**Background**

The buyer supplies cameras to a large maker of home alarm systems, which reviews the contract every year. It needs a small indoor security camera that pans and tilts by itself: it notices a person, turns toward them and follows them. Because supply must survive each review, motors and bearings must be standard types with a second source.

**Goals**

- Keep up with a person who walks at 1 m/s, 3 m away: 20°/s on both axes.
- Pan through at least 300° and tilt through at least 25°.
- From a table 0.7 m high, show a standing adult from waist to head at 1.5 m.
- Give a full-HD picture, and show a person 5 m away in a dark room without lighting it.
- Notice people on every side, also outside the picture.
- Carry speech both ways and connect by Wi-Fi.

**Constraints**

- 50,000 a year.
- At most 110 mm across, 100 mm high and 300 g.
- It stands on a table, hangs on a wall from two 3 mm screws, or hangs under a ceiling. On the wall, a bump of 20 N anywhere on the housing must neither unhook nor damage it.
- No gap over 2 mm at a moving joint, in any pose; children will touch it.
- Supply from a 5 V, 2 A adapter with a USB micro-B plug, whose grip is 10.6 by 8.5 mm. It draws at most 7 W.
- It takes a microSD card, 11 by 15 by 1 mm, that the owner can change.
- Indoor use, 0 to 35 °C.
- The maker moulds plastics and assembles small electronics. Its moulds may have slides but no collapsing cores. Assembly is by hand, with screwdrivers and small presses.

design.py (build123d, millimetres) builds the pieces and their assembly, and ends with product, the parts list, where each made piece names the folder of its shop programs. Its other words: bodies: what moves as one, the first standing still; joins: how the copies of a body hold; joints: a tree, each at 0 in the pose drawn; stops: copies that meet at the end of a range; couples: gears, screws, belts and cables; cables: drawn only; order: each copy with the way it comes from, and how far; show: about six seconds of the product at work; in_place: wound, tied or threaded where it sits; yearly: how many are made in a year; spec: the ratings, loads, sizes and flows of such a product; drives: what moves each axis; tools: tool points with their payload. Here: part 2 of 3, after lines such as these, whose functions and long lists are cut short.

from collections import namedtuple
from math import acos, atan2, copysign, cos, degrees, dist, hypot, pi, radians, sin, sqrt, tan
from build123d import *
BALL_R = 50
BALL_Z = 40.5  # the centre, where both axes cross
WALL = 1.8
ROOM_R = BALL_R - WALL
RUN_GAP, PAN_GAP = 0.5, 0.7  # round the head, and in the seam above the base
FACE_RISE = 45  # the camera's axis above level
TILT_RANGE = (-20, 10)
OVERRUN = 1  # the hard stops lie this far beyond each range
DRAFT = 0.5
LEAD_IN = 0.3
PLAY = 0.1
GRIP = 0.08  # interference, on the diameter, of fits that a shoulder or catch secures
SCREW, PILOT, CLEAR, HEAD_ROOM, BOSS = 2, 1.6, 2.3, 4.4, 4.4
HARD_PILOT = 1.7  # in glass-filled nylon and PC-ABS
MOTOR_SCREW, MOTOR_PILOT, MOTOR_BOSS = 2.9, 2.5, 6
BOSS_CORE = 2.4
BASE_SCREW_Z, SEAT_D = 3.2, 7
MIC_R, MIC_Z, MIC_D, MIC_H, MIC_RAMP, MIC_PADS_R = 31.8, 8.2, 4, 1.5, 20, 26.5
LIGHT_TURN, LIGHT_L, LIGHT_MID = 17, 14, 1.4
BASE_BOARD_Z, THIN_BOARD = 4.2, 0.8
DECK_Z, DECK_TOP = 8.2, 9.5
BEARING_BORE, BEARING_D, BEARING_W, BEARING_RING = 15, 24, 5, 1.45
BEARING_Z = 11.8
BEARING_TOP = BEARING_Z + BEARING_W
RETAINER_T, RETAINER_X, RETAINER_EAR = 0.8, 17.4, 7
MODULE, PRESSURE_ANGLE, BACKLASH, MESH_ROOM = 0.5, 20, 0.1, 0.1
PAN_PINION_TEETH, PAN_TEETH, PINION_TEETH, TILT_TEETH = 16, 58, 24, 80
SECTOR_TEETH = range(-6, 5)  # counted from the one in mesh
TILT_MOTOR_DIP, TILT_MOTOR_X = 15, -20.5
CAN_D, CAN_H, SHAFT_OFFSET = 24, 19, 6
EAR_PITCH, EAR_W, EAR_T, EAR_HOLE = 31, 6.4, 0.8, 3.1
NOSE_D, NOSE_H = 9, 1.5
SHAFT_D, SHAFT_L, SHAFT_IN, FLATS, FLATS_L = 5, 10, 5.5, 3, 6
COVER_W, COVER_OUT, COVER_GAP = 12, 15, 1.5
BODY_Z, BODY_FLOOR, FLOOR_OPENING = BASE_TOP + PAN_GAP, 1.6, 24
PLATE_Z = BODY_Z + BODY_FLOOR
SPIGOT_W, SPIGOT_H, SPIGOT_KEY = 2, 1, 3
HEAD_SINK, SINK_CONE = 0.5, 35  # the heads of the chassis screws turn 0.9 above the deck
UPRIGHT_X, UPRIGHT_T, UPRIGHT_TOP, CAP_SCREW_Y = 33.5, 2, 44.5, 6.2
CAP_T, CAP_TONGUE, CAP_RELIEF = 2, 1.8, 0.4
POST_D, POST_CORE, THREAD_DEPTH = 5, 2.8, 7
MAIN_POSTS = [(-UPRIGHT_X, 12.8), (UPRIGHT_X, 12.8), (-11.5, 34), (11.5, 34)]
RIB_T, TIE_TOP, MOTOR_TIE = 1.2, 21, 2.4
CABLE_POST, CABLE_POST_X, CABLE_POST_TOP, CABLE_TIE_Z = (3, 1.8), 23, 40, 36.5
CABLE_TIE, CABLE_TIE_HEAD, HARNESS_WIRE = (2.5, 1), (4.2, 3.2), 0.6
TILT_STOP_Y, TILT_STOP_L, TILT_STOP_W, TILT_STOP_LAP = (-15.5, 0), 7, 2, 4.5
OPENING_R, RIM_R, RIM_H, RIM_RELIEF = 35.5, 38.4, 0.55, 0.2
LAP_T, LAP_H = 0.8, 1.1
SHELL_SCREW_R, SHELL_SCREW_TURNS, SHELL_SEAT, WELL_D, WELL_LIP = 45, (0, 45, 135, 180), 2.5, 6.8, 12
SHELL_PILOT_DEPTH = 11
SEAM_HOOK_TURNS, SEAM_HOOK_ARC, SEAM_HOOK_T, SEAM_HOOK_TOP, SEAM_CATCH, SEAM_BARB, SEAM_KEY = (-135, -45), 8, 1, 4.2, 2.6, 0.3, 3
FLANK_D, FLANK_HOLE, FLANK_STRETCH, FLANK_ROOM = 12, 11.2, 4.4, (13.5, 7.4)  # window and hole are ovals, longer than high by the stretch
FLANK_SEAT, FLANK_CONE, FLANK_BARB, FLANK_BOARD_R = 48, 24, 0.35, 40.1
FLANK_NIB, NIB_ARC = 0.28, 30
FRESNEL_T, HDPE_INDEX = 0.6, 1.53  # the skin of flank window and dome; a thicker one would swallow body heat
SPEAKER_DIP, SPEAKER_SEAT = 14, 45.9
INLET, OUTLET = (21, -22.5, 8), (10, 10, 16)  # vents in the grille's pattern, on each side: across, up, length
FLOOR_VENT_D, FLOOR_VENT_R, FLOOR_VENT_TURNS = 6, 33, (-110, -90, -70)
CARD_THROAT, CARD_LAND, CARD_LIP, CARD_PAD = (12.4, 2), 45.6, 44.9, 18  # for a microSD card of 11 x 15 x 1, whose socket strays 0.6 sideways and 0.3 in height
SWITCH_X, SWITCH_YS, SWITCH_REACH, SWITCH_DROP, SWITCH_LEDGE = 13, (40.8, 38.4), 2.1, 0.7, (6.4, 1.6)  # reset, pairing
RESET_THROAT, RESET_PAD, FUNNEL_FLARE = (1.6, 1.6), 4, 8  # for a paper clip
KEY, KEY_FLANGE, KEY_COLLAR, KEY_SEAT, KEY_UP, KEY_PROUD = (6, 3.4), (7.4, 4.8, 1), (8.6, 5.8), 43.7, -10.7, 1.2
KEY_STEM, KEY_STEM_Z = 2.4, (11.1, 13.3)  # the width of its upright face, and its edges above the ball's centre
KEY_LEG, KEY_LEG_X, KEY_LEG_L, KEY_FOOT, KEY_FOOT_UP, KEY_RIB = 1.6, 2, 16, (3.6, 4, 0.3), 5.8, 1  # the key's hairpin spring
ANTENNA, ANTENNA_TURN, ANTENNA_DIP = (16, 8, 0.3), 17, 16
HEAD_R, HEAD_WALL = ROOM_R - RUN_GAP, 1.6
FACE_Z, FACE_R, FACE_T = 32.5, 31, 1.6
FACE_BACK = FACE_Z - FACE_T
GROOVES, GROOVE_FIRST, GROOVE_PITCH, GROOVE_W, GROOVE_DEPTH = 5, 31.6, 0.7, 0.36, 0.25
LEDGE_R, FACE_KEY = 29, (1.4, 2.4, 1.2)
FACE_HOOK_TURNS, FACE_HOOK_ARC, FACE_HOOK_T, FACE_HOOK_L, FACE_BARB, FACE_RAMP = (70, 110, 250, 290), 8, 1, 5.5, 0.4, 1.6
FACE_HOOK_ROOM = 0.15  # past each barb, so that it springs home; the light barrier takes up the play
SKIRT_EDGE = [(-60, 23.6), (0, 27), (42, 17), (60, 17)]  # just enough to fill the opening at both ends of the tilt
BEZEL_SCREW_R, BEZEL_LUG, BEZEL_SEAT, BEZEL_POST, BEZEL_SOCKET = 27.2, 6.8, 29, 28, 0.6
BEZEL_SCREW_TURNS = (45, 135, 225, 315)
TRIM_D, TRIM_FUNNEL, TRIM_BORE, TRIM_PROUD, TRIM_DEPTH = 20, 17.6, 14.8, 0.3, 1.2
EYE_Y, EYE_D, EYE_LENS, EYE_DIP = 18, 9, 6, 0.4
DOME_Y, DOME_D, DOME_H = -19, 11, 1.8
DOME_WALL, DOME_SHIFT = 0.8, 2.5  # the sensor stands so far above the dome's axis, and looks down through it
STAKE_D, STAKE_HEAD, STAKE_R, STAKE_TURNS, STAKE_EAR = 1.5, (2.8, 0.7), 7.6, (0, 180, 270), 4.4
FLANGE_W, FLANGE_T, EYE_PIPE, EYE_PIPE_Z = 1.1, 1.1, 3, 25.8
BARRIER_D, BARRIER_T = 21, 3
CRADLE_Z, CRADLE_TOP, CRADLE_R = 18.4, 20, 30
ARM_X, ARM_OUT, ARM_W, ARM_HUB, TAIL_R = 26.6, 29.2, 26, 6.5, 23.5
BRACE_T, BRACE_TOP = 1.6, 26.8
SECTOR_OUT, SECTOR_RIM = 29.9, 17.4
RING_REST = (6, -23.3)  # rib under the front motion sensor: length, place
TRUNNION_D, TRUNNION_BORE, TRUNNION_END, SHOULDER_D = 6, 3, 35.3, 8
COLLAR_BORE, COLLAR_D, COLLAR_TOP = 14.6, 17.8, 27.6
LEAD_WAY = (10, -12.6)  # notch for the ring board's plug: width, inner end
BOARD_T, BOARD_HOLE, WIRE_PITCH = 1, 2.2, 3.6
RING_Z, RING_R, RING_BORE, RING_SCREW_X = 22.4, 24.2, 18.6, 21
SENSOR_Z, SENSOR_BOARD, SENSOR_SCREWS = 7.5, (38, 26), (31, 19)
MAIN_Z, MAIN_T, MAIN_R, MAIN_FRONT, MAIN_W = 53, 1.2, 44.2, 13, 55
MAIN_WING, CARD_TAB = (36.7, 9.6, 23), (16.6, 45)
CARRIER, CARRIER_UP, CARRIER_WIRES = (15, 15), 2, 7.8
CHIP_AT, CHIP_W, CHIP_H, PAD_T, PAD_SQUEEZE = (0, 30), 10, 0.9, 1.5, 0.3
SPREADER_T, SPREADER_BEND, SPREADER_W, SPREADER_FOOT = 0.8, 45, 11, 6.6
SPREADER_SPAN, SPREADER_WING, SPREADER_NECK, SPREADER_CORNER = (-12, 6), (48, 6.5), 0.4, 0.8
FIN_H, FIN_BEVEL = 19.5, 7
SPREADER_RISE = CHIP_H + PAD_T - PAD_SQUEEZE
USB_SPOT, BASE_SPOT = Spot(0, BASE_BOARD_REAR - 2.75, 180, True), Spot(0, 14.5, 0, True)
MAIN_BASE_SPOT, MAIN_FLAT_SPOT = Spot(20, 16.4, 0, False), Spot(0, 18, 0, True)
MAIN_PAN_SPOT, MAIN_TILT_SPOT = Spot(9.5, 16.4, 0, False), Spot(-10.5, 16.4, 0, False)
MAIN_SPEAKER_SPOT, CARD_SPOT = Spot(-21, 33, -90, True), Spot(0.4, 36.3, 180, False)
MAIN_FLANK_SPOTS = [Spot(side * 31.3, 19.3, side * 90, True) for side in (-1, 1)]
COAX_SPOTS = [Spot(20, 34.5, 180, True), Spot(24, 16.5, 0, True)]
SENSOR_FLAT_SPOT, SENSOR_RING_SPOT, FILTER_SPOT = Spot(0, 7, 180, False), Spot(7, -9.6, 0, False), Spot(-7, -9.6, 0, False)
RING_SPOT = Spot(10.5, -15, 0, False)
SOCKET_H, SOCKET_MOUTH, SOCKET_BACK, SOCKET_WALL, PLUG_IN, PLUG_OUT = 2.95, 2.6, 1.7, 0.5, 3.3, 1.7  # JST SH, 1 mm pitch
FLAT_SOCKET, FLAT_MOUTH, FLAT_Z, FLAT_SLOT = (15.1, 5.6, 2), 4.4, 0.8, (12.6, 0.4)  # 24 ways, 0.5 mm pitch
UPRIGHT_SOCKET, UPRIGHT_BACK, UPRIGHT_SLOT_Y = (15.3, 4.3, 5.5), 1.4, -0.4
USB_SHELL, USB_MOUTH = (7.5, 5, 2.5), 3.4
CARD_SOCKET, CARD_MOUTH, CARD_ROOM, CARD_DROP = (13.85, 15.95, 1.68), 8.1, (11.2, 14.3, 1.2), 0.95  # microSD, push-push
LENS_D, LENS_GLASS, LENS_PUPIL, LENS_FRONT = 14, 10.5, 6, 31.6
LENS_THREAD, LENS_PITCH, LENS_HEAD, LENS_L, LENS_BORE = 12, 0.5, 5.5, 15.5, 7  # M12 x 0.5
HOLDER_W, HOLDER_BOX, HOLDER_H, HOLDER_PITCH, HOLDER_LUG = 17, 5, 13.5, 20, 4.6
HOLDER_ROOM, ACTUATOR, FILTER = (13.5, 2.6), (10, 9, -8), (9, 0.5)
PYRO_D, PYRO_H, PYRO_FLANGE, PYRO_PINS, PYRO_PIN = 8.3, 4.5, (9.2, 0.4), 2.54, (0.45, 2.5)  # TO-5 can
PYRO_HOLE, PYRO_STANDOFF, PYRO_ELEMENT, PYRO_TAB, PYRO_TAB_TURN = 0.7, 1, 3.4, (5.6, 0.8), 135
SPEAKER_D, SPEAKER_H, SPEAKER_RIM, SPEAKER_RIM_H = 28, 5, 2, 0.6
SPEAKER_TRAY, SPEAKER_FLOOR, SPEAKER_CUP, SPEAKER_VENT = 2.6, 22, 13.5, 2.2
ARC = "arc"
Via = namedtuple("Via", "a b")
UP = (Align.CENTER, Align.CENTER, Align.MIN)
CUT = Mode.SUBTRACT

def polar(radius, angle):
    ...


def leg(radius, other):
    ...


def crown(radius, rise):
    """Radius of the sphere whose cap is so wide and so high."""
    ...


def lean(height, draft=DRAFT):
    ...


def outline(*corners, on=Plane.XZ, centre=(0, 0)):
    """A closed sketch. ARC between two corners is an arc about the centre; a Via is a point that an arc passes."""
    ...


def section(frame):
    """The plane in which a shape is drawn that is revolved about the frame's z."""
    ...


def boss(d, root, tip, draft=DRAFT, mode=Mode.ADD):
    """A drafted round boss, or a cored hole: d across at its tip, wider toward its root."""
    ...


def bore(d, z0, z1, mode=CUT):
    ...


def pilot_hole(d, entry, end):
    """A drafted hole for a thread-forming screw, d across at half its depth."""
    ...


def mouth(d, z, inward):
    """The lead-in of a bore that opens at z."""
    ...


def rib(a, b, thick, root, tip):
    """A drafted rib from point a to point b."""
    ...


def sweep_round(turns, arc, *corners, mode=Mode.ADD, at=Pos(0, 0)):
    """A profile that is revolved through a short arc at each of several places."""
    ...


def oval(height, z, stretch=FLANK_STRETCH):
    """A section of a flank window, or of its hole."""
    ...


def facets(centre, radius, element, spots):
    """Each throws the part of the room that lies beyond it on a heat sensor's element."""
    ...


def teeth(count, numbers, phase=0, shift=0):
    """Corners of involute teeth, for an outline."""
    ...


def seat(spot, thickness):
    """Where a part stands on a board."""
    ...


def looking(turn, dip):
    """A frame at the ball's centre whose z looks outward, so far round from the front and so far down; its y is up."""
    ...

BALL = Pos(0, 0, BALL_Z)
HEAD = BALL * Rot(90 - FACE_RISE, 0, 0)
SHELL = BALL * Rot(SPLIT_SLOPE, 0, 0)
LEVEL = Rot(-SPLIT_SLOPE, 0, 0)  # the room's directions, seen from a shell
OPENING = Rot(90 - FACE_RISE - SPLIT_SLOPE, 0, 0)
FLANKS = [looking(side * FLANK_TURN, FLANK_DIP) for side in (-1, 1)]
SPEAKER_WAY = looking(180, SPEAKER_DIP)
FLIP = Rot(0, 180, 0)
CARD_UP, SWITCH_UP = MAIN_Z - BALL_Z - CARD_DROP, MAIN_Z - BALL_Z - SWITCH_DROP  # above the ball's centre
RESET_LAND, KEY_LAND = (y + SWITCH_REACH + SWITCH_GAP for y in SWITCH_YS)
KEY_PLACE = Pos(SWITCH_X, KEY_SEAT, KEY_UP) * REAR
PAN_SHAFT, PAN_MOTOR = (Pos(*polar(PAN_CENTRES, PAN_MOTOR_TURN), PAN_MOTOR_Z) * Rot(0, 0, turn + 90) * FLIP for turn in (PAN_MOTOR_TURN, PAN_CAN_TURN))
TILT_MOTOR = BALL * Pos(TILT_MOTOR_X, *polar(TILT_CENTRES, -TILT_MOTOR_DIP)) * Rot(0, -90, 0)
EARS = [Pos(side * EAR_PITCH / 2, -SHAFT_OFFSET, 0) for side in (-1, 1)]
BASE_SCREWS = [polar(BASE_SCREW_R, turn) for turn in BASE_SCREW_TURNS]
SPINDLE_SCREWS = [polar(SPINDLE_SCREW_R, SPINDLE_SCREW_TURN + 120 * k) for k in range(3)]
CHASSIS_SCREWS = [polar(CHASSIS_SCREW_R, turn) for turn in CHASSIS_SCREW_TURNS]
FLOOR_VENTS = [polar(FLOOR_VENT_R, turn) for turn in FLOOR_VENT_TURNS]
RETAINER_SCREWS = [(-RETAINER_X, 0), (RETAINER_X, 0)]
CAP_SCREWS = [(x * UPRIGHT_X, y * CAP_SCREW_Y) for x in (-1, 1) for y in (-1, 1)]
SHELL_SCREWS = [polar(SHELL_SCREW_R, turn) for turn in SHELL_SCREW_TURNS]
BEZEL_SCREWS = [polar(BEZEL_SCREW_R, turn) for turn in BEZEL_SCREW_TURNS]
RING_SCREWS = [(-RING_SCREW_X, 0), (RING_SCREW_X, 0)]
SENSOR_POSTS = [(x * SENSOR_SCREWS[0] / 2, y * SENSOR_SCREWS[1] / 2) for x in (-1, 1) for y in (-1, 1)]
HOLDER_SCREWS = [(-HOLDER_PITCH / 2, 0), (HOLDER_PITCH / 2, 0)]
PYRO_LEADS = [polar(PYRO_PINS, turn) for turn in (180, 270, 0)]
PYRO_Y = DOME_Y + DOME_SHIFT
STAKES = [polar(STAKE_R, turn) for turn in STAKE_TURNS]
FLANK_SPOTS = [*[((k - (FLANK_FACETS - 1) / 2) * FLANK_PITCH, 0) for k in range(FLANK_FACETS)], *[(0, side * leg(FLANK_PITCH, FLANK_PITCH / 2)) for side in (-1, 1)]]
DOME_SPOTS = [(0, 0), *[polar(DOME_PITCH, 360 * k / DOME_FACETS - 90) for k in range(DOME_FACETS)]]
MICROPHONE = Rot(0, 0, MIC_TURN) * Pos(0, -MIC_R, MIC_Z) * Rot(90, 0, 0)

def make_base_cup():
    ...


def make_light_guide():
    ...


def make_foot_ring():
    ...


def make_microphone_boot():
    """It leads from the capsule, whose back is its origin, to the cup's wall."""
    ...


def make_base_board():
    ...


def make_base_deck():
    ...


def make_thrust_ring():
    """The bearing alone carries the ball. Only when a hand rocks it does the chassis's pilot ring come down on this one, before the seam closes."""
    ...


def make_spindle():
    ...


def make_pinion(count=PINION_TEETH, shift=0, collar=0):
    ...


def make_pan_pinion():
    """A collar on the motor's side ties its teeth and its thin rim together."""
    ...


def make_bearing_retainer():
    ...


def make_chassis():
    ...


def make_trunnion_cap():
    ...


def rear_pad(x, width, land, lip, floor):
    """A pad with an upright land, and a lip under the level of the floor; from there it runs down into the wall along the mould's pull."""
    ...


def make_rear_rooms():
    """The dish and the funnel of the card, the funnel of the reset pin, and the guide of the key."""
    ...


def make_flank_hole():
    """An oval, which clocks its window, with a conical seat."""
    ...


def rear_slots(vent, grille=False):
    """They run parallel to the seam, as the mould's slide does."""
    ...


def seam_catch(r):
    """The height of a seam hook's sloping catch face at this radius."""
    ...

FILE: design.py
def make_lower_shell():
    under, floor, well = BODY_Z - BALL_Z, PLATE_Z - BALL_Z, -0.6 * BALL_R
    outer, rim = ROOM_R + LAP_T, SPEAKER_D / 2 + PLAY
    with BuildPart() as shell:
        # Screw wells and floor
        with Locations(*SHELL_SCREWS):
            boss(WELL_D, well, 0)
        with Locations(LEVEL):
            bore(2 * BALL_R, under - WALL, floor, Mode.ADD)
        # Pads bring the wall up to the card's socket and the reset switch; a collar guides the key, and two ribs take its spring's foot
        rear_pad(0, CARD_PAD, CARD_LAND, CARD_LIP, CARD_UP - CARD_THROAT[1] / 2)
        rear_pad(-SWITCH_X, RESET_PAD, RESET_LAND, RESET_LAND - LEAD_IN / 2, SWITCH_UP - RESET_THROAT[1] / 2)
        rib((SWITCH_X, KEY_SEAT + lean(KEY_COLLAR[1] / 2)), (SWITCH_X, BALL_R), KEY_COLLAR[0], -BALL_R / 2, KEY_UP + KEY_COLLAR[1] / 2)
        for x in (SWITCH_X + KEY_LEG_X + side * (KEY_FOOT[0] - KEY_RIB) / 2 for side in (-1, 1)):
            rib((x, KEY_SEAT + KEY_FOOT[2] + lean(KEY_FOOT[1])), (x, BALL_R), KEY_RIB, KEY_UP, KEY_UP + KEY_FOOT_UP + KEY_FOOT[1] / 2)
        Sphere(BALL_R - WALL / 2, mode=Mode.INTERSECT)
        # The bowl, with a tongue that laps the upper shell
        revolve(outline((0, -BALL_R), ARC, (BALL_R, 0), (outer, 0), (outer, LAP_H - LEAD_IN), (outer - LEAD_IN, LAP_H), (ROOM_R, LAP_H), (ROOM_R, 0), ARC, (0, -ROOM_R)), Axis.Z)
        # Two hooks shut the front of the seam, and a notch between them clocks the upper shell
        neck, barb, root = ROOM_R - 2 * PLAY, ROOM_R + SEAM_BARB, -WELL_LIP
        sweep_round(SEAM_HOOK_TURNS, SEAM_HOOK_ARC, (neck - SEAM_HOOK_T - lean(SEAM_HOOK_TOP - root), root), (neck - SEAM_HOOK_T, SEAM_HOOK_TOP), (neck - PLAY, SEAM_HOOK_TOP),
                    (barb, SEAM_CATCH + 0.4), (barb, SEAM_CATCH), (neck, seam_catch(neck)), (neck, LAP_H), (barb, LAP_H), (barb, 0), (neck, root))
        with Locations((0, -ROOM_R)):
            Box(SEAM_KEY + 2 * PLAY, 2 * WALL, LAP_H, align=UP, mode=CUT)
        split(bisect_by=Plane(LEVEL).offset(under))
        with Locations(LEVEL):
            bore(2 * FLOOR_OPENING, under, floor)
        with Locations(*SHELL_SCREWS):
            boss(HEAD_ROOM, well, -SHELL_SEAT, mode=CUT)
            bore(CLEAR, -SHELL_SEAT, 0)
        # Each well opens outward under a lip, where the wall would else run out to an edge
        with BuildSketch(Plane.XY.offset(-WELL_LIP)):
            with Locations(*[Rot(0, 0, turn) * Pos(SHELL_SCREW_R, 0) for turn in SHELL_SCREW_TURNS]):
                Rectangle(WELL_D, HEAD_ROOM - PLAY, align=(Align.MIN, Align.CENTER))
        extrude(amount=well + WELL_LIP, taper=-DRAFT, mode=CUT)
        # Flat land for the speaker's rim, with a ledge under it
        way = LEVEL * SPEAKER_WAY
        revolve(outline((rim - 1.7, SPEAKER_SEAT), (rim + 1.5, SPEAKER_SEAT), (rim - 3.9, SPEAKER_SEAT + 1.7), on=section(way)), Axis.Z.located(way))
        revolve(outline((rim, SPEAKER_SEAT + PLAY), (rim, SPEAKER_SEAT - 1), (rim + 0.6, SPEAKER_SEAT - 1), (rim + 2.2, SPEAKER_SEAT), on=section(way * Rot(0, 0, -140))), Axis.Z.located(way), 100)
        # Rear: grille, air inlets, card slot, pairing key and reset hole
        extrude(rear_slots(INLET, grille=True), amount=BALL_R / 2, mode=CUT)
        add(make_rear_rooms(), mode=CUT)
        for flank in FLANKS:
            with Locations(LEVEL * flank):
                add(make_flank_hole(), mode=CUT)
        with Locations(LEVEL):
            with Locations(*CHASSIS_SCREWS):
                bore(CLEAR, under, floor)
                boss(HEAD_ROOM - 2 * PLAY, under - LEAD_IN, under + HEAD_SINK, SINK_CONE, CUT)
            with Locations(*FLOOR_VENTS):
                bore(FLOOR_VENT_D, under, floor)
            with Locations((0, -FLOOR_OPENING, under)):
                Box(SPIGOT_KEY + 2 * PLAY, 1.6, BODY_FLOOR, align=UP, mode=CUT)
    return shell.part


def make_upper_shell():
    inner, below = leg(ROOM_R, OPENING_R), -0.4 * BALL_R
    with BuildPart() as shell:
        # Screw bosses, each tied to the wall
        with Locations(*SHELL_SCREWS):
            boss(BOSS - 0.2, BALL_R / 2, 0)
        for turn in SHELL_SCREW_TURNS:
            rib(polar(SHELL_SCREW_R, turn), polar(BALL_R, turn), 1, BALL_R / 2, LAP_H + 2 * PLAY)
        Sphere(BALL_R - WALL / 2, mode=Mode.INTERSECT)
        revolve(outline((leg(BALL_R, below), below), ARC, (RIM_R, leg(BALL_R, RIM_R)), (OPENING_R + RIM_RELIEF, inner + RIM_H), (OPENING_R, inner), ARC,
                        (leg(ROOM_R, below), below), on=section(OPENING)), Axis.Z.located(OPENING))
        split(bisect_by=Plane.XY)
        # The rebate for the tongue leaves a key at the front; a pocket takes each hook
        step, pocket = ROOM_R + LAP_T + PLAY, ROOM_R + SEAM_BARB + PLAY
        sweep_round([90], 360 - degrees(SEAM_KEY / step), (ROOM_R - 0.5, 0), (step, 0), (step, LAP_H + PLAY), (ROOM_R - 0.5, LAP_H + PLAY), mode=CUT)
        # The catch face slopes, so that it cams the wall out over the mould's core, by 1% of its radius
        slope = [(r, seam_catch(r) - PLAY / 2) for r in (ROOM_R - 0.5, pocket)]
        sweep_round(SEAM_HOOK_TURNS, SEAM_HOOK_ARC + 1, *slope, (pocket, SEAM_CATCH + 0.5), (ROOM_R - 0.5, SEAM_HOOK_TOP + 0.6), mode=CUT)
        # Warm air leaves above the heat spreader
        extrude(rear_slots(OUTLET), amount=BALL_R / 2, mode=CUT)
        with Locations(*SHELL_SCREWS):
            pilot_hole(PILOT, 0, SHELL_PILOT_DEPTH)
    return shell.part


def flank_brim():
    """Where a flank window's cone ends."""
    return FLANK_SEAT + lean((FLANK_D - FLANK_HOLE) / 2, 90 - FLANK_CONE)


def flank_catch():
    """Where its barbs lie behind the shell's wall."""
    return leg(ROOM_R, (FLANK_HOLE + FLANK_STRETCH) / 2 + FLANK_BARB) - PLAY


def make_flank_window():
    """It fits its oval hole either way up, and can't turn. Two barbs hold it in its seat, and the sensor's flange snaps in behind two nibs. Its origin is the ball's centre, so that its skin is flush."""
    end, neck, hold = FLANK_BOARD_R + THIN_BOARD, (FLANK_HOLE - PLAY) / 2, (PYRO_FLANGE[0] - GRIP) / 2
    flange, barb, nib = end + PYRO_STANDOFF, FLANK_HOLE / 2 + FLANK_BARB, PYRO_FLANGE[0] / 2 - FLANK_NIB
    (length, height), catch = FLANK_ROOM, flank_catch()
    with BuildPart() as window:
        extrude(oval(2 * neck, FLANK_SEAT), amount=end - FLANK_SEAT, taper=DRAFT)
        extrude(oval(FLANK_HOLE, FLANK_SEAT), amount=flank_brim() - FLANK_SEAT, taper=-FLANK_CONE)
        extrude(oval(FLANK_D, flank_brim()), amount=WALL)
        Sphere(BALL_R, rotation=(0, 90, 0), mode=Mode.INTERSECT)
        # Two round walls hold the can; the room runs out to both sides of it, to the outer facets
        with BuildPart(mode=CUT):
            revolve(outline((0, end), (hold + PLAY, end), (hold, flange), (hold - lean(BALL_R - flange), BALL_R), (0, BALL_R)), Axis.Z)
            extrude(oval(height, end, length - height), amount=BALL_R - end, taper=DRAFT)
            Sphere(BALL_R - FRESNEL_T, rotation=(0, 90, 0), mode=Mode.INTERSECT)
        facets((0, 0, 0), BALL_R - FRESNEL_T, (0, 0, flange + PYRO_ELEMENT), FLANK_SPOTS)
        for side, turn in ((1, 0), (-1, 180)):
            sweep_round([turn], NIB_ARC, (neck - 2 * PLAY, catch), (barb, catch), (barb, catch - 0.4), (neck - 2 * PLAY, catch - 2.5), at=Pos(side * FLANK_STRETCH / 2, 0))
        sweep_round((90, 270), NIB_ARC, (hold + 2 * PLAY, end + PLAY), (nib, flange - LEAD_IN), (nib, flange - PLAY), (hold + 2 * PLAY, flange - PLAY))
        # The upper notch takes the can's index tab
        with Locations(*[Rot(0, 0, PYRO_TAB_TURN + turn) * Pos(FLANK_HOLE / 2, 0, end) for turn in (0, 180)]):
            Box(4, PYRO_TAB[1] + 2 * LEAD_IN, PYRO_STANDOFF + PYRO_FLANGE[1] + PLAY, align=UP, mode=CUT)
    return window.part


def make_pairing_key():
    """It slides in the rear wall. Its hairpin spring holds it out, clear of the switch, and bends by 0.8% at the longest stroke, 1.4 mm. Its origin is the seat of its flange."""
    back, (width, height, proud) = -KEY_FLANGE[2], KEY_FOOT
    low, high = (tuple((KEY_PLACE.inverse() * LEVEL * Pos(SWITCH_X, KEY_LAND, z)).position)[1:] for z in KEY_STEM_Z)
    with BuildPart() as key:
        with BuildSketch():
            SlotOverall(*KEY)
        extrude(amount=BALL_R - KEY_SEAT, taper=DRAFT)
        with Locations(KEY_PLACE.inverse()):
            Sphere(BALL_R + KEY_PROUD, mode=Mode.INTERSECT)
        with BuildSketch():
            SlotOverall(*KEY_FLANGE[:2])
            with BuildLine():
                Line((KEY_LEG_X, 0), (KEY_LEG_X, KEY_LEG_L))
                CenterArc((0, KEY_LEG_L), KEY_LEG_X, 0, 180)
                Line((-KEY_LEG_X, KEY_LEG_L), (-KEY_LEG_X, KEY_FOOT_UP))
            trace(line_width=KEY_LEG)
        extrude(amount=back)
        with BuildSketch(Plane.XY.offset(back)):
            with Locations((-KEY_LEG_X, KEY_FOOT_UP)):
                RectangleRounded(width, height, 0.5)
        extrude(amount=proud - back)
        # The stem's face stands upright before the plunger, and is larger than it
        extrude(outline((low[0] - KEY_FLANGE[2], back), (low[0] - 2 * LEAD_IN, low[1]), low, high, (high[0], back), on=Plane.YZ), amount=KEY_STEM / 2, both=True)
    return key.part


def make_bezel():
    recess, inner = FACE_R + 1.5 * PLAY, HEAD_R - HEAD_WALL
    grooves = [corner for k in range(GROOVES) for r in [GROOVE_FIRST + k * GROOVE_PITCH] for corner in ((r - GROOVE_W / 2, FACE_Z), (r, FACE_Z - GROOVE_DEPTH), (r + GROOVE_W / 2, FACE_Z))]
    low = SKIRT_EDGE[-1][1] - HEAD_WALL
    with BuildPart() as bezel:
        revolve(outline((recess, FACE_Z), *grooves, (leg(HEAD_R, FACE_Z), FACE_Z), ARC, (leg(HEAD_R, low), low), (leg(inner, low), low), ARC, (leg(inner, FACE_BACK), FACE_BACK),
                        (recess + HEAD_WALL, FACE_BACK), (recess + HEAD_WALL - 0.4, FACE_BACK - 1.4), (LEDGE_R, FACE_BACK - 1.4), (LEDGE_R, FACE_BACK), (recess, FACE_BACK)), Axis.Z)
        extrude(skirt_clearance(), amount=1.2 * BALL_R, both=True, mode=CUT)
        # Lugs for the cradle's posts, each tied to the ledge
        for turn in BEZEL_SCREW_TURNS:
            rib(polar(BEZEL_SCREW_R, turn), polar(FACE_R + 1, turn), BOSS, FACE_BACK - 1, BEZEL_POST - BEZEL_SOCKET)
        with Locations(*BEZEL_SCREWS):
            boss(BEZEL_LUG, FACE_BACK, BEZEL_POST - BEZEL_SOCKET, 1)
            bore(HEAD_ROOM, BEZEL_SEAT, FACE_BACK)
            boss(BOSS + PLAY, BEZEL_POST - BEZEL_SOCKET, BEZEL_POST, 10, CUT)
            bore(CLEAR, BEZEL_POST, BEZEL_SEAT)
        # The face's hooks catch under these walls, and its key lies in the notch
        catch = FACE_BACK - FACE_HOOK_L + FACE_HOOK_ROOM
        sweep_round(FACE_HOOK_TURNS, FACE_HOOK_ARC + 4, (LEDGE_R, FACE_BACK - 1.4), (LEDGE_R + lean(FACE_HOOK_L), catch), (LEDGE_R + RIB_T, catch), (LEDGE_R + HEAD_WALL, FACE_BACK - 1.4))
        with Locations((LEDGE_R, 0, FACE_BACK)):
            Box(2 * FACE_KEY[0] + 2 * PLAY, FACE_KEY[1] + 2 * PLAY, 2 * HEAD_WALL, mode=CUT)
    return bezel.part


def skirt_clearance():
    """What is cut from the back of the head's skirt."""
    return outline(*SKIRT_EDGE, (SKIRT_EDGE[-1][0], -BALL_R), (SKIRT_EDGE[0][0], -BALL_R), on=Plane.YZ)


def make_black_face(staked=True):
    """It is moulded with straight pins, which are headed hot once the motion dome lies on them."""
    head_d, head_h = STAKE_HEAD
    with BuildPart() as face:
        with BuildSketch():
            Circle(FACE_R)
            for y, d in ((0, TRIM_D), (EYE_Y, EYE_D), (DOME_Y, DOME_D)):
                with Locations((0, y)):
                    Circle(d / 2, mode=CUT)
        extrude(amount=FACE_T)
        chamfer(face.faces().sort_by(Axis.Z)[0].edges(), LEAD_IN)
        with Locations((LEDGE_R, 0, 0)):  # key
            Box(*FACE_KEY, align=(Align.MIN, Align.CENTER, Align.MAX))
        with Locations(*[(x, y + DOME_Y) for x, y in STAKES]):
            if staked:
                bore(STAKE_D, 0, -FLANGE_T, Mode.ADD)
                bore(head_d, -FLANGE_T, -FLANGE_T - head_h, Mode.ADD)
            else:
                boss(STAKE_D - PLAY / 2, 0, -FLANGE_T - head_h * (head_d / STAKE_D) ** 2)
        # Four hooks; they are pressed in from behind to take the face off
        neck, barb, tip = LEDGE_R - PLAY, LEDGE_R + FACE_BARB, -FACE_HOOK_L - FACE_RAMP
        sweep_round(FACE_HOOK_TURNS, FACE_HOOK_ARC, (neck, 0), (neck, -FACE_HOOK_L), (barb, -FACE_HOOK_L), (barb - PLAY / 2, -FACE_HOOK_L - LEAD_IN), (neck - PLAY, tip),
                    (neck - FACE_HOOK_T, tip), (neck - FACE_HOOK_T - PLAY, 0))
    return face.part


def make_lens_trim():
    r, top = TRIM_D / 2 - PLAY, FACE_T + TRIM_PROUD
    with BuildPart() as trim:
        revolve(outline((TRIM_BORE / 2 + LEAD_IN, -FLANGE_T), (r + FLANGE_W, -FLANGE_T), (r + FLANGE_W, 0), (r, 0), (r, top - 0.2), (r - 0.2, top), (TRIM_FUNNEL / 2, top),
                        (TRIM_BORE / 2, top - TRIM_DEPTH), (TRIM_BORE / 2, LEAD_IN - FLANGE_T)), Axis.Z)
    return trim.part


def make_light_window():
    r, lens, end = EYE_D / 2 - PLAY, EYE_LENS / 2, EYE_PIPE_Z - FACE_BACK
    with BuildPart() as window:
        revolve(outline((0, end), (EYE_PIPE / 2, end), (EYE_PIPE / 2 + PLAY, -FLANGE_T), (r + FLANGE_W, -FLANGE_T), (r + FLANGE_W, 0), (r, 0), (r, FACE_T - 0.2), (r - 0.2, FACE_T),
                        (lens + 0.6, FACE_T), (lens, FACE_T - EYE_DIP), ARC, (0, FACE_T), centre=(0, FACE_T - crown(lens, EYE_DIP))), Axis.Z)
    return window.part


def make_motion_dome():
    """Three ears, staked to the back of the face, clock it and bear a push on it."""
    r, top = (DOME_D - PLAY) / 2, FACE_T + DOME_H
    inner, curve, room = r - DOME_WALL, crown(r, DOME_H), PYRO_D + 2 * LEAD_IN
    can = RING_Z + BOARD_T + PYRO_STANDOFF - FACE_BACK
    end = can + PYRO_FLANGE[1] + RUN_GAP
    with BuildPart() as dome:
        revolve(outline((0, top), ARC, (r, FACE_T), (r, 0), (r + FLANGE_W, 0), (r + FLANGE_W, -FLANGE_T), (r + PLAY, -FLANGE_T), (r + PLAY / 2, end), (0, end), centre=(0, top - curve)), Axis.Z)
        with BuildSketch():
            with Locations(*[Rot(0, 0, turn) * Pos(STAKE_R / 2, 0) for turn in STAKE_TURNS]):
                SlotCenterToCenter(STAKE_R, STAKE_EAR)
        extrude(amount=-FLANGE_T)
        with Locations(*STAKES):
            bore(STAKE_D + 2 * PLAY, -FLANGE_T, 0)
        # The skirt keeps draughts off the can, and ends clear of its flange
        with Locations((0, DOME_SHIFT)):
            boss(room + 2 * DOME_WALL, 0, end)
            boss(room, end, -FLANGE_T, mode=CUT)
        revolve(outline((0, end), (inner + lean(FACE_T - end), end), (inner, top - curve + leg(curve - FRESNEL_T, inner)), ARC, (0, top - FRESNEL_T), centre=(0, top - curve)), Axis.Z, mode=CUT)
        facets((0, 0, top - curve), curve - FRESNEL_T, (0, DOME_SHIFT, can + PYRO_ELEMENT), DOME_SPOTS)
    return dome.part


def make_light_barrier():
    with BuildPart() as barrier:
        bore(BARRIER_D, 0, BARRIER_T, Mode.ADD)
        bore(LENS_D, 0, BARRIER_T)
    return barrier.part


def behind_arms(side):
    """The plan of what lies outside an arm's drafted inner face."""
    low = -CRADLE_R
    return outline((side * ARM_X, CRADLE_Z), (side * (ARM_X + lean(CRADLE_Z - low)), low), (side * BALL_R, low), (side * BALL_R, CRADLE_Z))


def on_head(tilt, y, z):
    """Where a point beside the tilt axis lies on the head, when that is tilted so far."""
    return polar(hypot(y, z), degrees(atan2(z, y)) - 90 + FACE_RISE + tilt)


def make_cradle():
    mesh, step = -90 + FACE_RISE - TILT_MOTOR_DIP, 360 / TILT_TEETH
    toothed, root = teeth(TILT_TEETH, SECTOR_TEETH, mesh), MODULE * (TILT_TEETH / 2 - 1.25)
    first, last = mesh + (SECTOR_TEETH[0] - 0.7) * step, mesh + (SECTOR_TEETH[-1] + 0.7) * step
    rim = [polar(root, first), *toothed, polar(root, last)]
    (front, rear), down, up = TILT_STOP_Y, TILT_RANGE[0] - OVERRUN, TILT_RANGE[1] + OVERRUN
    arm = [(ARM_W / 2, CRADLE_Z), (-ARM_W / 2, CRADLE_Z), on_head(up, front, TILT_STOP_LAP - leg(TAIL_R, front)), on_head(up, front, -leg(TAIL_R, front)), ARC,
           on_head(down, rear, -TAIL_R), on_head(down, rear, -ARM_HUB)]
    with BuildPart() as cradle:
        # Each arm ends in a tail that meets the tilt stops; the left one carries the sector
        extrude(outline(*arm, *rim, (ARM_HUB, 0), on=Plane.YZ.offset(-ARM_OUT)), amount=ARM_OUT - ARM_X, dir=(1, 0, 0))
        extrude(outline(*rim, polar(SECTOR_RIM, last), ARC, polar(SECTOR_RIM, first), on=Plane.YZ.offset(-SECTOR_OUT)), amount=SECTOR_OUT - ARM_OUT, dir=(1, 0, 0))
        extrude(outline(*arm, ARC, (ARM_HUB, 0), on=Plane.YZ.offset(ARM_X)), amount=ARM_OUT - ARM_X, dir=(1, 0, 0))
        spread = ARM_X + lean(CRADLE_Z + CRADLE_R)
        extrude(outline((-ARM_X, CRADLE_Z), (-spread, -CRADLE_R), (spread, -CRADLE_R), (ARM_X, CRADLE_Z)), amount=CRADLE_R, both=True, mode=CUT)
        with Locations(Rot(0, 90, 0), Rot(0, -90, 0)):
            boss(SHOULDER_D, ARM_OUT, UPRIGHT_X - UPRIGHT_T / 2 - 2 * PLAY, 1)
            bore(TRUNNION_D, ARM_OUT, TRUNNION_END - LEAD_IN, Mode.ADD)
            boss(TRUNNION_D - 2 * LEAD_IN, TRUNNION_END - LEAD_IN, TRUNNION_END, 45)
            boss(TRUNNION_BORE, TRUNNION_END, ARM_X, mode=CUT)
        with BuildSketch(Plane.XY.offset(CRADLE_Z)):
            Circle(CRADLE_R)
            Rectangle(2 * ARM_OUT, 3 * CRADLE_R, mode=Mode.INTERSECT)
            Rectangle(2 * ARM_OUT, ARM_W)
            with Locations((RING_SPOT.x, LEAD_WAY[1])):
                Rectangle(LEAD_WAY[0], CRADLE_R, align=(Align.CENTER, Align.MAX), mode=CUT)
        extrude(amount=CRADLE_TOP - CRADLE_Z)
        # Front: collar round the lens, bosses for ring board and bezel; back: posts for the sensor board
        boss(COLLAR_D, CRADLE_TOP, COLLAR_TOP)
        boss(COLLAR_BORE, CRADLE_Z, COLLAR_TOP, mode=CUT)
        mouth(COLLAR_BORE, CRADLE_Z, 1)
        with Locations(*RING_SCREWS):
            boss(BOSS, CRADLE_TOP, RING_Z, 1)
        rib((-RING_REST[0] / 2, RING_REST[1]), (RING_REST[0] / 2, RING_REST[1]), RIB_T, CRADLE_TOP, RING_Z)
        with Locations(*BEZEL_SCREWS):
            boss(BOSS, CRADLE_TOP, BEZEL_POST)
        # A curved wall over each arm ties two posts, and carries a push on the face
        root, tip = BRACE_T / 2 + lean(BRACE_TOP - CRADLE_TOP, 1), BRACE_T / 2
        for turn in BEZEL_SCREW_TURNS[1::2]:
            revolve(outline((BEZEL_SCREW_R - root, CRADLE_TOP), (BEZEL_SCREW_R + root, CRADLE_TOP), (BEZEL_SCREW_R + tip, BRACE_TOP), (BEZEL_SCREW_R - tip, BRACE_TOP), on=section(Rot(0, 0, turn))),
                    Axis.Z, 90)
        with Locations(*SENSOR_POSTS):
            boss(BOSS, CRADLE_Z, SENSOR_Z + BOARD_T)
        for x, y in SENSOR_POSTS:
            rib((x, y - y / abs(y)), (x / abs(x) * (ARM_X + 0.5), y - y / abs(y)), RIB_T, CRADLE_Z, CRADLE_Z - 4)
        for places, top in ((RING_SCREWS, RING_Z), (BEZEL_SCREWS, BEZEL_POST)):
            with Locations(*places):
                pilot_hole(HARD_PILOT, top, CRADLE_Z)
        with Locations(*SENSOR_POSTS):
            pilot_hole(HARD_PILOT, SENSOR_Z + BOARD_T, SENSOR_Z + BOARD_T + THREAD_DEPTH)
            boss(BOSS_CORE, CRADLE_TOP, SENSOR_Z + BOARD_T + THREAD_DEPTH, 1, CUT)
    return cradle.part

def make_sensor_board():
    with BuildPart() as board:
        with BuildSketch():
            RectangleRounded(*SENSOR_BOARD, 2.5)
            with Locations(*SENSOR_POSTS, *HOLDER_SCREWS):
                Circle(BOARD_HOLE / 2, mode=CUT)
        extrude(amount=BOARD_T)
    return board.part


def make_ring_board():
    with BuildPart() as board:
        with BuildSketch():
            Circle(RING_R)
            Circle(RING_BORE / 2, mode=CUT)
            with Locations(*RING_SCREWS):
                Circle(BOARD_HOLE / 2, mode=CUT)
            with Locations(*[(x, y + PYRO_Y) for x, y in PYRO_LEADS]):
                Circle(PYRO_HOLE / 2, mode=CUT)
        extrude(amount=BOARD_T)
    return board.part


def make_flank_board():
    with BuildPart() as board:
        with BuildSketch():
            with Locations((0, CARRIER_UP)):
                RectangleRounded(*CARRIER, 2)
            with Locations(*PYRO_LEADS):
                Circle(PYRO_HOLE / 2, mode=CUT)
        extrude(amount=THIN_BOARD)
    return board.part


def make_main_board():
    """Its origin is on the pan axis."""
    wing_x, wing_front, wing_rear = MAIN_WING
    ledge = SWITCH_X + SWITCH_LEDGE[0] / 2
    left, right = ([(CARD_TAB[0] / 2, CARD_TAB[1]), (CARD_TAB[0] / 2, y + SWITCH_LEDGE[1]), (ledge, y + SWITCH_LEDGE[1]), (ledge + 4, leg(MAIN_R, ledge + 4)), ARC,
                    (MAIN_W / 2, leg(MAIN_R, MAIN_W / 2)), (MAIN_W / 2, wing_rear), (wing_x, wing_rear), (wing_x, wing_front), (MAIN_W / 2 + 3, wing_front), (MAIN_W / 2, MAIN_FRONT)] for y in SWITCH_YS)
    with BuildPart() as board:
        extrude(outline(*right, *[c if c == ARC else (-c[0], c[1]) for c in left[::-1]], on=Plane.XY), amount=MAIN_T, dir=(0, 0, 1))
        fillet(board.edges().filter_by(Axis.Z), 1)
        with Locations(*MAIN_POSTS):
            bore(BOARD_HOLE, 0, MAIN_T)
    return board.part


def spreader_joggle():
    """Length of the slope between a foot's two bends, and how far out the joggle reaches."""
    mid, angle = 1.5 * SPREADER_T, radians(SPREADER_BEND)
    slope = (SPREADER_RISE - 2 * mid * (1 - cos(angle))) / sin(angle)
    return slope, 2 * mid * sin(angle) + slope * cos(angle)


def make_heat_spreader():
    """Its origin is under the raised plate, between the screws. Its wing turns up into a fin, in the air that rises to the outlets."""
    _, run = spreader_joggle()
    start, screw = SPREADER_W / 2 + SPREADER_NECK, MAIN_POSTS[-1][0]
    with BuildPart() as spreader:
        # Each foot: down through two bends of one thickness' radius
        upper, lower, across = (start, -SPREADER_T), (start + run, 2 * SPREADER_T - SPREADER_RISE), 90 - SPREADER_BEND
        at = lambda centre, r, angle: tuple(Vector(centre) + Vector(polar(r * SPREADER_T, angle)))[:2]
        end = screw + SPREADER_FOOT / 2
        extrude(outline((0, SPREADER_T), at(upper, 2, 90), Via(*at(upper, 2, 90 - SPREADER_BEND / 2)), at(upper, 2, across), at(lower, 1, 180 + across), Via(*at(lower, 1, 270 - SPREADER_BEND / 2)),
                        at(lower, 1, 270), (end, SPREADER_T - SPREADER_RISE), (end, -SPREADER_RISE), at(lower, 2, 270), Via(*at(lower, 2, 270 - SPREADER_BEND / 2)), at(lower, 2, 180 + across),
                        at(upper, 1, across), Via(*at(upper, 1, 90 - SPREADER_BEND / 2)), at(upper, 1, 90), (0, 0)), amount=SPREADER_FOOT / 2, both=True)
        fillet(spreader.edges().filter_by(Axis.Z).group_by(Axis.X)[-1], SPREADER_CORNER)
        with Locations((screw, 0)):
            bore(CLEAR, -SPREADER_RISE, 0)
        mirror(about=Plane.YZ)
        (front, rear), bend = SPREADER_SPAN, 2 * SPREADER_T
        with BuildSketch() as plan:
            with Locations((0, front + bend)):
                Rectangle(SPREADER_W, rear - front - bend, align=(Align.CENTER, Align.MIN))
                Rectangle(SPREADER_WING[0], SPREADER_WING[1] - bend, align=(Align.CENTER, Align.MIN))
            fillet([v for v in plan.vertices() if front + bend + PLAY < v.Y < 0 and abs(v.X) < SPREADER_W], SPREADER_CORNER)
        extrude(amount=SPREADER_T)
        extrude(outline((front + bend, 0), ARC, (front, bend), (front, FIN_H), (front + SPREADER_T, FIN_H), (front + SPREADER_T, bend), ARC, (front + bend, SPREADER_T),
                        on=Plane.YZ, centre=(front + bend, bend)), amount=SPREADER_WING[0] / 2, both=True)
        chamfer(spreader.edges().filter_by(Axis.Y).group_by(Axis.Z)[-1], FIN_BEVEL)  # clear of the head's skirt
    return spreader.part


def make_thermal_pad():
    with BuildPart() as pad:
        with BuildSketch():
            RectangleRounded(CHIP_W, CHIP_W, 1)
        extrude(amount=PAD_T)
    return pad.part


# Bought parts


def make_screw(d, length):
    """A pan head screw with a cross recess and a thread-forming point."""
    with BuildPart() as screw:
        revolve(outline((0, -length), (0.1 * d, -length), (d / 2, 0.8 * d - length), (d / 2, 0), (0.95 * d, 0), (0.95 * d, 0.45 * d), (0.65 * d, 0.8 * d), (0, 0.8 * d)), Axis.Z)
        with Locations((0, 0, 0.8 * d)):
            Box(d, d / 4, d, mode=CUT)
            Box(d / 4, d, d, mode=CUT)
    return screw.part


def make_bearing_inner_ring():
    with BuildPart() as ring:
        bore(BEARING_BORE + 2 * BEARING_RING, 0, BEARING_W, Mode.ADD)
        bore(BEARING_BORE, 0, BEARING_W)
    return ring.part


def make_bearing_outer_ring():
    with BuildPart() as ring:
        bore(BEARING_D, 0, BEARING_W, Mode.ADD)
        bore(BEARING_BORE + 2 * BEARING_RING + PLAY, 0, BEARING_W)
        for z in (0, BEARING_W - 0.3):  # the shields lie below the faces
            bore(BEARING_D - 2 * BEARING_RING, z, z + 0.3)
    return ring.part


def make_motor():
    with BuildPart() as motor:
        with Locations((0, -SHAFT_OFFSET)):
            bore(CAN_D, -CAN_H, 0, Mode.ADD)
        fillet(motor.edges().group_by(Axis.Z)[0], 0.8)
        with BuildSketch(Plane.XY.offset(-EAR_T)):
            with Locations((0, -SHAFT_OFFSET)):
                SlotCenterToCenter(EAR_PITCH, EAR_W)
        extrude(amount=EAR_T)
        bore(NOSE_D, 0, NOSE_H, Mode.ADD)
        with Locations(*EARS):
            bore(EAR_HOLE, -EAR_T, 0)
        bore(SHAFT_D + PLAY, -SHAFT_IN - 0.5, NOSE_H)
    return motor.part


def make_motor_cover():
    with BuildPart() as cover:
        with Locations((0, -SHAFT_OFFSET - COVER_OUT, COVER_GAP - CAN_H)):
            Box(COVER_W, COVER_OUT, CAN_H - 2 * COVER_GAP, align=(Align.CENTER, Align.MIN, Align.MIN))
        fillet(cover.edges().filter_by(Axis.Z), 1)
        with Locations((0, -SHAFT_OFFSET)):
            bore(CAN_D, -CAN_H, 0)
    return cover.part


def make_motor_shaft():
    with BuildPart() as shaft:
        bore(SHAFT_D, -SHAFT_IN, SHAFT_L, Mode.ADD)
        with Locations((0, 0, SHAFT_L - FLATS_L)):
            with GridLocations(0, FLATS + SHAFT_D, 1, 2):
                Box(SHAFT_D, SHAFT_D, FLATS_L, align=UP, mode=CUT)
    return shaft.part


def make_lens():
    r, thread, glass = LENS_D / 2, LENS_THREAD / 2, LENS_GLASS / 2
    with BuildPart() as lens:
        revolve(outline((LENS_BORE / 2, -LENS_L), (thread, -LENS_L), (thread, -LENS_HEAD), (r, -LENS_HEAD), (r, -0.4), (r - 0.4, 0), (glass + 0.4, 0), (glass, -0.4), (glass, -2),
                        (glass - 1, -2), (glass - 1, -2.6), (LENS_PUPIL / 2, -2.6), (LENS_PUPIL / 2, -LENS_HEAD), (LENS_BORE / 2, -LENS_HEAD)), Axis.Z)
    return lens.part


def make_lens_glass():
    glass = LENS_GLASS / 2
    with BuildPart() as element:
        revolve(outline((0, -2), (glass, -2), (glass, -0.9), (LENS_PUPIL / 2, -0.7), ARC, (0, 0.1), centre=(0, 0.1 - crown(LENS_PUPIL / 2, 0.8))), Axis.Z)
    return element.part


def make_lens_holder():
    with BuildPart() as holder:
        with BuildSketch():
            RectangleRounded(HOLDER_W, HOLDER_W, 1)
            SlotCenterToCenter(HOLDER_PITCH, HOLDER_LUG)
        extrude(amount=HOLDER_BOX)
        bore(LENS_D, 0, HOLDER_H, Mode.ADD)
        with Locations((0, ACTUATOR[2])):  # the coil that swings the filter
            bore(ACTUATOR[0], HOLDER_ROOM[1], ACTUATOR[1], Mode.ADD)
        Box(HOLDER_ROOM[0], HOLDER_ROOM[0], HOLDER_ROOM[1], align=UP, mode=CUT)
        Box(FILTER[0], FILTER[0], HOLDER_ROOM[1] + FILTER[1], align=UP, mode=CUT)
        bore(FILTER[0] - 1, 0, HOLDER_H)
        bore(LENS_THREAD, HOLDER_BOX + 1, HOLDER_H)
        with Locations(*HOLDER_SCREWS):
            bore(PILOT, 0, HOLDER_BOX)
    return holder.part


def make_filter():
    with BuildPart() as glass:
        Box(FILTER[0], FILTER[0], FILTER[1], align=UP)
    return glass.part


def make_motion_sensor():
    with BuildPart() as can:
        bore(PYRO_D, 0, PYRO_H, Mode.ADD)
        fillet(can.edges().group_by(Axis.Z)[-1], 0.4)
        bore(PYRO_FLANGE[0], 0, PYRO_FLANGE[1], Mode.ADD)
        with Locations(Rot(0, 0, PYRO_TAB_TURN)):  # the index tab
            Box(*PYRO_TAB, PYRO_FLANGE[1], align=(Align.MIN, Align.CENTER, Align.MIN))
        with Locations((0, 0, PYRO_H)):  # the filter window
            Box(4, 3, 0.4, mode=CUT)
        with Locations(*PYRO_LEADS):
            bore(PYRO_PIN[0], -PYRO_PIN[1], 0, Mode.ADD)
    return can.part


def make_microphone():
    with BuildPart() as can:
        bore(MIC_D, 0, MIC_H, Mode.ADD)
        fillet(can.edges().group_by(Axis.Z)[-1], 0.2)
        bore(0.8, MIC_H - 0.3, MIC_H)
    return can.part


def make_processor():
    with BuildPart() as chip:
        Box(CHIP_W, CHIP_W, CHIP_H, align=UP)
    return chip.part


def make_antenna():
    """A foil that takes the curve of the shell, whose centre is its origin."""
    with BuildPart() as foil:
        revolve(outline((0, ROOM_R), ARC, polar(ROOM_R, 70), polar(ROOM_R - ANTENNA[2], 70), ARC, (0, ROOM_R - ANTENNA[2])), Axis.Z)
        Box(ANTENNA[0], ANTENNA[1], BALL_R, align=UP, mode=Mode.INTERSECT)
    return foil.part


def plug_section(ways, grip=0):
    """The keyed mouth of a socket: it takes its plug one way up."""
    half, low, high = ways / 2 + SOCKET_WALL + grip / 2, SOCKET_WALL - grip / 2, SOCKET_H - SOCKET_WALL + grip / 2
    return outline((0.5 - half, low), (half - 0.5, low), (half, low + 0.5), (half, high), (-half, high), (-half, low + 0.5), on=Plane.XZ.offset(SOCKET_MOUTH))


def make_socket(ways):
    with BuildPart() as socket:
        with Locations((0, -SOCKET_MOUTH)):
            Box(ways + 2, SOCKET_MOUTH + SOCKET_BACK, SOCKET_H, align=(Align.CENTER, Align.MIN, Align.MIN))
        extrude(plug_section(ways), amount=PLUG_IN, dir=(0, 1, 0), mode=CUT)
        with Locations((0, SOCKET_BACK)):
            with GridLocations(1, 0, ways, 1):
                Box(0.25, 0.7, 0.25, align=(Align.CENTER, Align.MIN, Align.MIN))
    return socket.part


def make_plug(ways):
    with BuildPart() as plug:
        extrude(plug_section(ways, GRIP / 2), amount=PLUG_IN, dir=(0, 1, 0))
        with Locations((0, -SOCKET_MOUTH, SOCKET_H / 2)):
            Box(ways + 2, PLUG_OUT, SOCKET_H - 0.4, align=(Align.CENTER, Align.MAX, Align.CENTER))
    return plug.part


def make_flat_socket():
    with BuildPart() as socket:
        with Locations((0, -FLAT_MOUTH)):
            Box(*FLAT_SOCKET, align=(Align.CENTER, Align.MIN, Align.MIN))
        with Locations((0, -FLAT_MOUTH, FLAT_Z)):
            Box(FLAT_SLOT[0], 6, FLAT_SLOT[1], mode=CUT)
    return socket.part


def make_upright_socket():
    with BuildPart() as socket:
        with Locations((0, UPRIGHT_BACK)):
            Box(*UPRIGHT_SOCKET, align=(Align.CENTER, Align.MAX, Align.MIN))
        with Locations((0, UPRIGHT_SLOT_Y, UPRIGHT_SOCKET[2])):
            Box(*FLAT_SLOT, 6, mode=CUT)
    return socket.part


def make_cable_tie():
    """Drawn tight round the chassis's post and the harness behind it, and cut off."""
    (width, thick), grow = CABLE_TIE, 2 * lean(CABLE_POST_TOP - CABLE_TIE_Z)
    inside = CABLE_POST[0] + grow, CABLE_POST[1] + grow + 2 * HARNESS_WIRE
    with BuildPart() as tie:
        with BuildSketch():
            with Locations((0, (2 * HARNESS_WIRE - CABLE_POST[1]) / 2)):
                RectangleRounded(inside[0] + 2 * thick, inside[1] + 2 * thick, thick)
                Rectangle(*inside, mode=CUT)
        extrude(amount=width / 2, both=True)
        with Locations((0, -CABLE_POST[1] - thick / 2)):
            Box(CABLE_TIE_HEAD[0], CABLE_TIE_HEAD[1], CABLE_TIE_HEAD[0], align=(Align.CENTER, Align.MAX, Align.CENTER))
    return tie.part


def make_usb_socket():
    """USB micro-B."""
    (width, depth, height), sheet = USB_SHELL, 0.3
    shape = lambda w, low, high: outline((0.9 - w, low), (w - 0.9, low), (w, low + 0.8), (w, high), (-w, high), (-w, low + 0.8), on=Plane.XZ.offset(USB_MOUTH))
    with BuildPart() as socket:
        extrude(shape(width / 2, 0, height), amount=depth, dir=(0, 1, 0))
        extrude(shape(width / 2 - sheet, sheet, height - sheet), amount=depth - 1, dir=(0, 1, 0), mode=CUT)
        with Locations((0, 0.8 - USB_MOUTH, 1.5)):
            Box(4.5, depth - 1.5, 0.6, align=(Align.CENTER, Align.MIN, Align.CENTER))
    return socket.part


def make_card_socket():
    """microSD. A locked card stands 1.6 out of its mouth; a second push throws it 4 further."""
    with BuildPart() as socket:
        with Locations((0, -CARD_MOUTH)):
            Box(*CARD_SOCKET, align=(Align.CENTER, Align.MIN, Align.MIN))
            with Locations((-CARD_SPOT.x, 0, CARD_DROP)):
                Box(*CARD_ROOM, align=(Align.CENTER, Align.MIN, Align.CENTER), mode=CUT)
    return socket.part


def make_coax_socket():
    with BuildPart() as socket:
        Box(2.6, 2.6, 0.35, align=UP)
        bore(2, 0, 1.25, Mode.ADD)
    return socket.part


def make_coax_plug():
    """Its lead leaves along x."""
    with BuildPart() as plug:
        bore(2.8, 0.35, 2.4, Mode.ADD)
        with Locations((0, 0, 1.7)):
            Box(3.6, 1.4, 1.4, align=(Align.MIN, Align.CENTER, Align.CENTER))
        bore(2 - GRIP / 2, 0, 1.25)
    return plug.part


def make_switch():
    """A side-push tactile switch."""
    with BuildPart() as switch:
        Box(3.5, 2.9, 1.35, align=UP)
        with Locations((0, 0, 0.15)):
            Box(1.7, SWITCH_REACH, 1.1, align=(Align.CENTER, Align.MAX, Align.MIN))
    return switch.part


def make_speaker_basket():
    a, b, g = SPEAKER_D / 2 - SPEAKER_RIM - 0.8, SPEAKER_FLOOR / 2, -SPEAKER_RIM_H
    with BuildPart() as basket:
        revolve(outline((0, -SPEAKER_TRAY), (b, -SPEAKER_TRAY), (a, g), (SPEAKER_D / 2, g), (SPEAKER_D / 2, g - 0.5), (a + 0.5, g - 0.5), (b + 0.4, -SPEAKER_TRAY - 0.5), (0, -SPEAKER_TRAY - 0.5)), Axis.Z)
        with PolarLocations((SPEAKER_CUP + SPEAKER_FLOOR) / 4, 6):
            bore(SPEAKER_VENT, -SPEAKER_H, 0)
        bore(SPEAKER_CUP, -SPEAKER_H, -SPEAKER_TRAY, Mode.ADD)  # the magnet in its cup
        fillet(basket.edges().group_by(Axis.Z)[0], 0.5)
    return basket.part


def make_speaker_cone():
    a, g, c, low, foil = SPEAKER_D / 2 - SPEAKER_RIM, -SPEAKER_RIM_H, 0.36 * SPEAKER_CUP, 0.6 - SPEAKER_TRAY, 0.25
    curve = lambda up: [(a, g + up), (a - 2.8, g + up), (c, low + up), Via(c / 2, low + up + 0.19 * c), (0, low + up + 0.25 * c)]
    with BuildPart() as cone:
        revolve(outline(*curve(0), *curve(foil)[::-1]), Axis.Z)
    return cone.part


def make_speaker_gasket():
    with BuildPart() as gasket:
        bore(SPEAKER_D, -SPEAKER_RIM_H, 0, Mode.ADD)
        bore(SPEAKER_D - 2 * SPEAKER_RIM, -SPEAKER_RIM_H, 0)
    return gasket.part


def make_speaker_terminals():
    with BuildPart() as terminals:
        with Locations((0, -(SPEAKER_FLOOR + SPEAKER_CUP) / 4, -SPEAKER_TRAY - 0.5)):
            Box(0.38 * SPEAKER_CUP, (SPEAKER_FLOOR - SPEAKER_CUP) / 2 - 0.6, 0.6, align=(Align.CENTER, Align.CENTER, Align.MAX))
    return terminals.part


BASE_BOARD = Pos(0, 0, BASE_BOARD_Z)
MAIN_BOARD = Pos(0, 0, MAIN_Z)
SENSOR = HEAD * Pos(0, 0, SENSOR_Z)
HOLDER = SENSOR * Pos(0, 0, BOARD_T)
RING = HEAD * Pos(0, 0, RING_Z)
FACE = HEAD * Pos(0, 0, FACE_BACK)
LENS = HEAD * Pos(0, 0, LENS_FRONT)
CARRIERS = [BALL * flank * Pos(0, 0, FLANK_BOARD_R) for flank in FLANKS]
SPEAKER = BALL * SPEAKER_WAY * Pos(0, 0, SPEAKER_SEAT) * Rot(0, 0, 180)
ANTENNAS = [SHELL * looking(side * (90 - ANTENNA_TURN), ANTENNA_DIP) * Rot(0, 0, turn) for side, turn in ((-1, 0), (1, 90))]
EIGHT_WAY = [BASE_BOARD * seat(BASE_SPOT, THIN_BOARD), MAIN_BOARD * seat(MAIN_BASE_SPOT, MAIN_T)]
SIX_WAY = [RING * seat(RING_SPOT, BOARD_T), SENSOR * seat(SENSOR_RING_SPOT, BOARD_T)]
FIVE_WAY = [MAIN_BOARD * seat(spot, MAIN_T) for spot in (MAIN_PAN_SPOT, MAIN_TILT_SPOT)]
THREE_WAY = [MAIN_BOARD * seat(spot, MAIN_T) for spot in MAIN_FLANK_SPOTS]
TWO_WAY = [SENSOR * seat(FILTER_SPOT, BOARD_T), MAIN_BOARD * seat(MAIN_SPEAKER_SPOT, MAIN_T)]
FLAT_WAY = [SENSOR * seat(SENSOR_FLAT_SPOT, BOARD_T), MAIN_BOARD * seat(MAIN_FLAT_SPOT, MAIN_T)]
COAX = [MAIN_BOARD * seat(spot, MAIN_T) for spot in COAX_SPOTS]

if __name__ == "__main__":
    screws = {length: make_screw(SCREW, length) for length in (5, 6, 8)}
    motor_screw = make_screw(MOTOR_SCREW, 6.5)
    motor, motor_cover, motor_shaft = make_motor(), make_motor_cover(), make_motor_shaft()
    sockets, plugs = ({ways: make(ways) for ways in (2, 3, 5, 6, 8)} for make in (make_socket, make_plug))
    guide, cap, window, carrier, pyro = make_light_guide(), make_trunnion_cap(), make_flank_window(), make_flank_board(), make_motion_sensor()
    antenna, switch, coax_socket, coax_plug = make_antenna(), make_switch(), make_coax_socket(), make_coax_plug()
    motors = (PAN_MOTOR, TILT_MOTOR)
    assembly = Compound(children=[
        Location() * make_base_cup(),  # Base cup-1
        Location() * make_foot_ring(),  # Foot ring-1
        Rot(0, 0, -LIGHT_TURN) * guide,  # Network light guide-1
        Rot(0, 0, LIGHT_TURN) * guide,  # Power light guide-1
        BASE_BOARD * make_base_board(),  # Base board-1
        BASE_BOARD * seat(USB_SPOT, THIN_BOARD) * make_usb_socket(),  # USB socket-1
        MICROPHONE * make_microphone(),  # Microphone-1
        MICROPHONE * make_microphone_boot(),  # Microphone boot-1
        Location() * make_base_deck(),  # Base deck-1
        *[Pos(*at, BASE_SCREW_Z) * FLIP * screws[6] for at in BASE_SCREWS],  # Base screw
        Pos(0, 0, DECK_TOP) * make_thrust_ring(),  # Thrust ring-1
        Location() * make_spindle(),  # Spindle-1
        *[Pos(*at, DECK_Z) * FLIP * screws[8] for at in SPINDLE_SCREWS],  # Spindle screw
        Pos(0, 0, BEARING_Z) * make_bearing_inner_ring(),  # Bearing inner ring-1
        Pos(0, 0, BEARING_Z) * make_bearing_outer_ring(),  # Bearing outer ring-1
        Pos(0, 0, BEARING_TOP) * make_bearing_retainer(),  # Bearing retainer-1
        *[Pos(*at, BEARING_TOP + RETAINER_T) * screws[5] for at in RETAINER_SCREWS],  # Retainer screw
        Location() * make_chassis(),  # Chassis-1
        *[Pos(*at, BODY_Z + HEAD_SINK) * FLIP * screws[6] for at in CHASSIS_SCREWS],  # Chassis screw
        *[place * motor for place in motors],  # Motor
        *[place * motor_cover for place in motors],  # Motor cover
        *[place * motor_shaft for place in (PAN_SHAFT, TILT_MOTOR)],  # Motor shaft
        PAN_SHAFT * Pos(0, 0, SHAFT_L - FLATS_L) * make_pan_pinion(),  # Pan pinion-1
        TILT_MOTOR * Pos(0, 0, SHAFT_L - FLATS_L) * make_pinion(),  # Pinion-1
        *[place * ear * Pos(0, 0, -EAR_T) * FLIP * motor_screw for place in motors for ear in EARS],  # Motor screw
        *[Pos(side * UPRIGHT_X, 0, UPRIGHT_TOP) * cap for side in (-1, 1)],  # Trunnion cap
        *[Pos(*at, UPRIGHT_TOP + CAP_T) * screws[8] for at in CAP_SCREWS],  # Cap screw
        MAIN_BOARD * make_main_board(),  # Main board-1
        MAIN_BOARD * Pos(*CHIP_AT, MAIN_T) * make_processor(),  # Processor-1
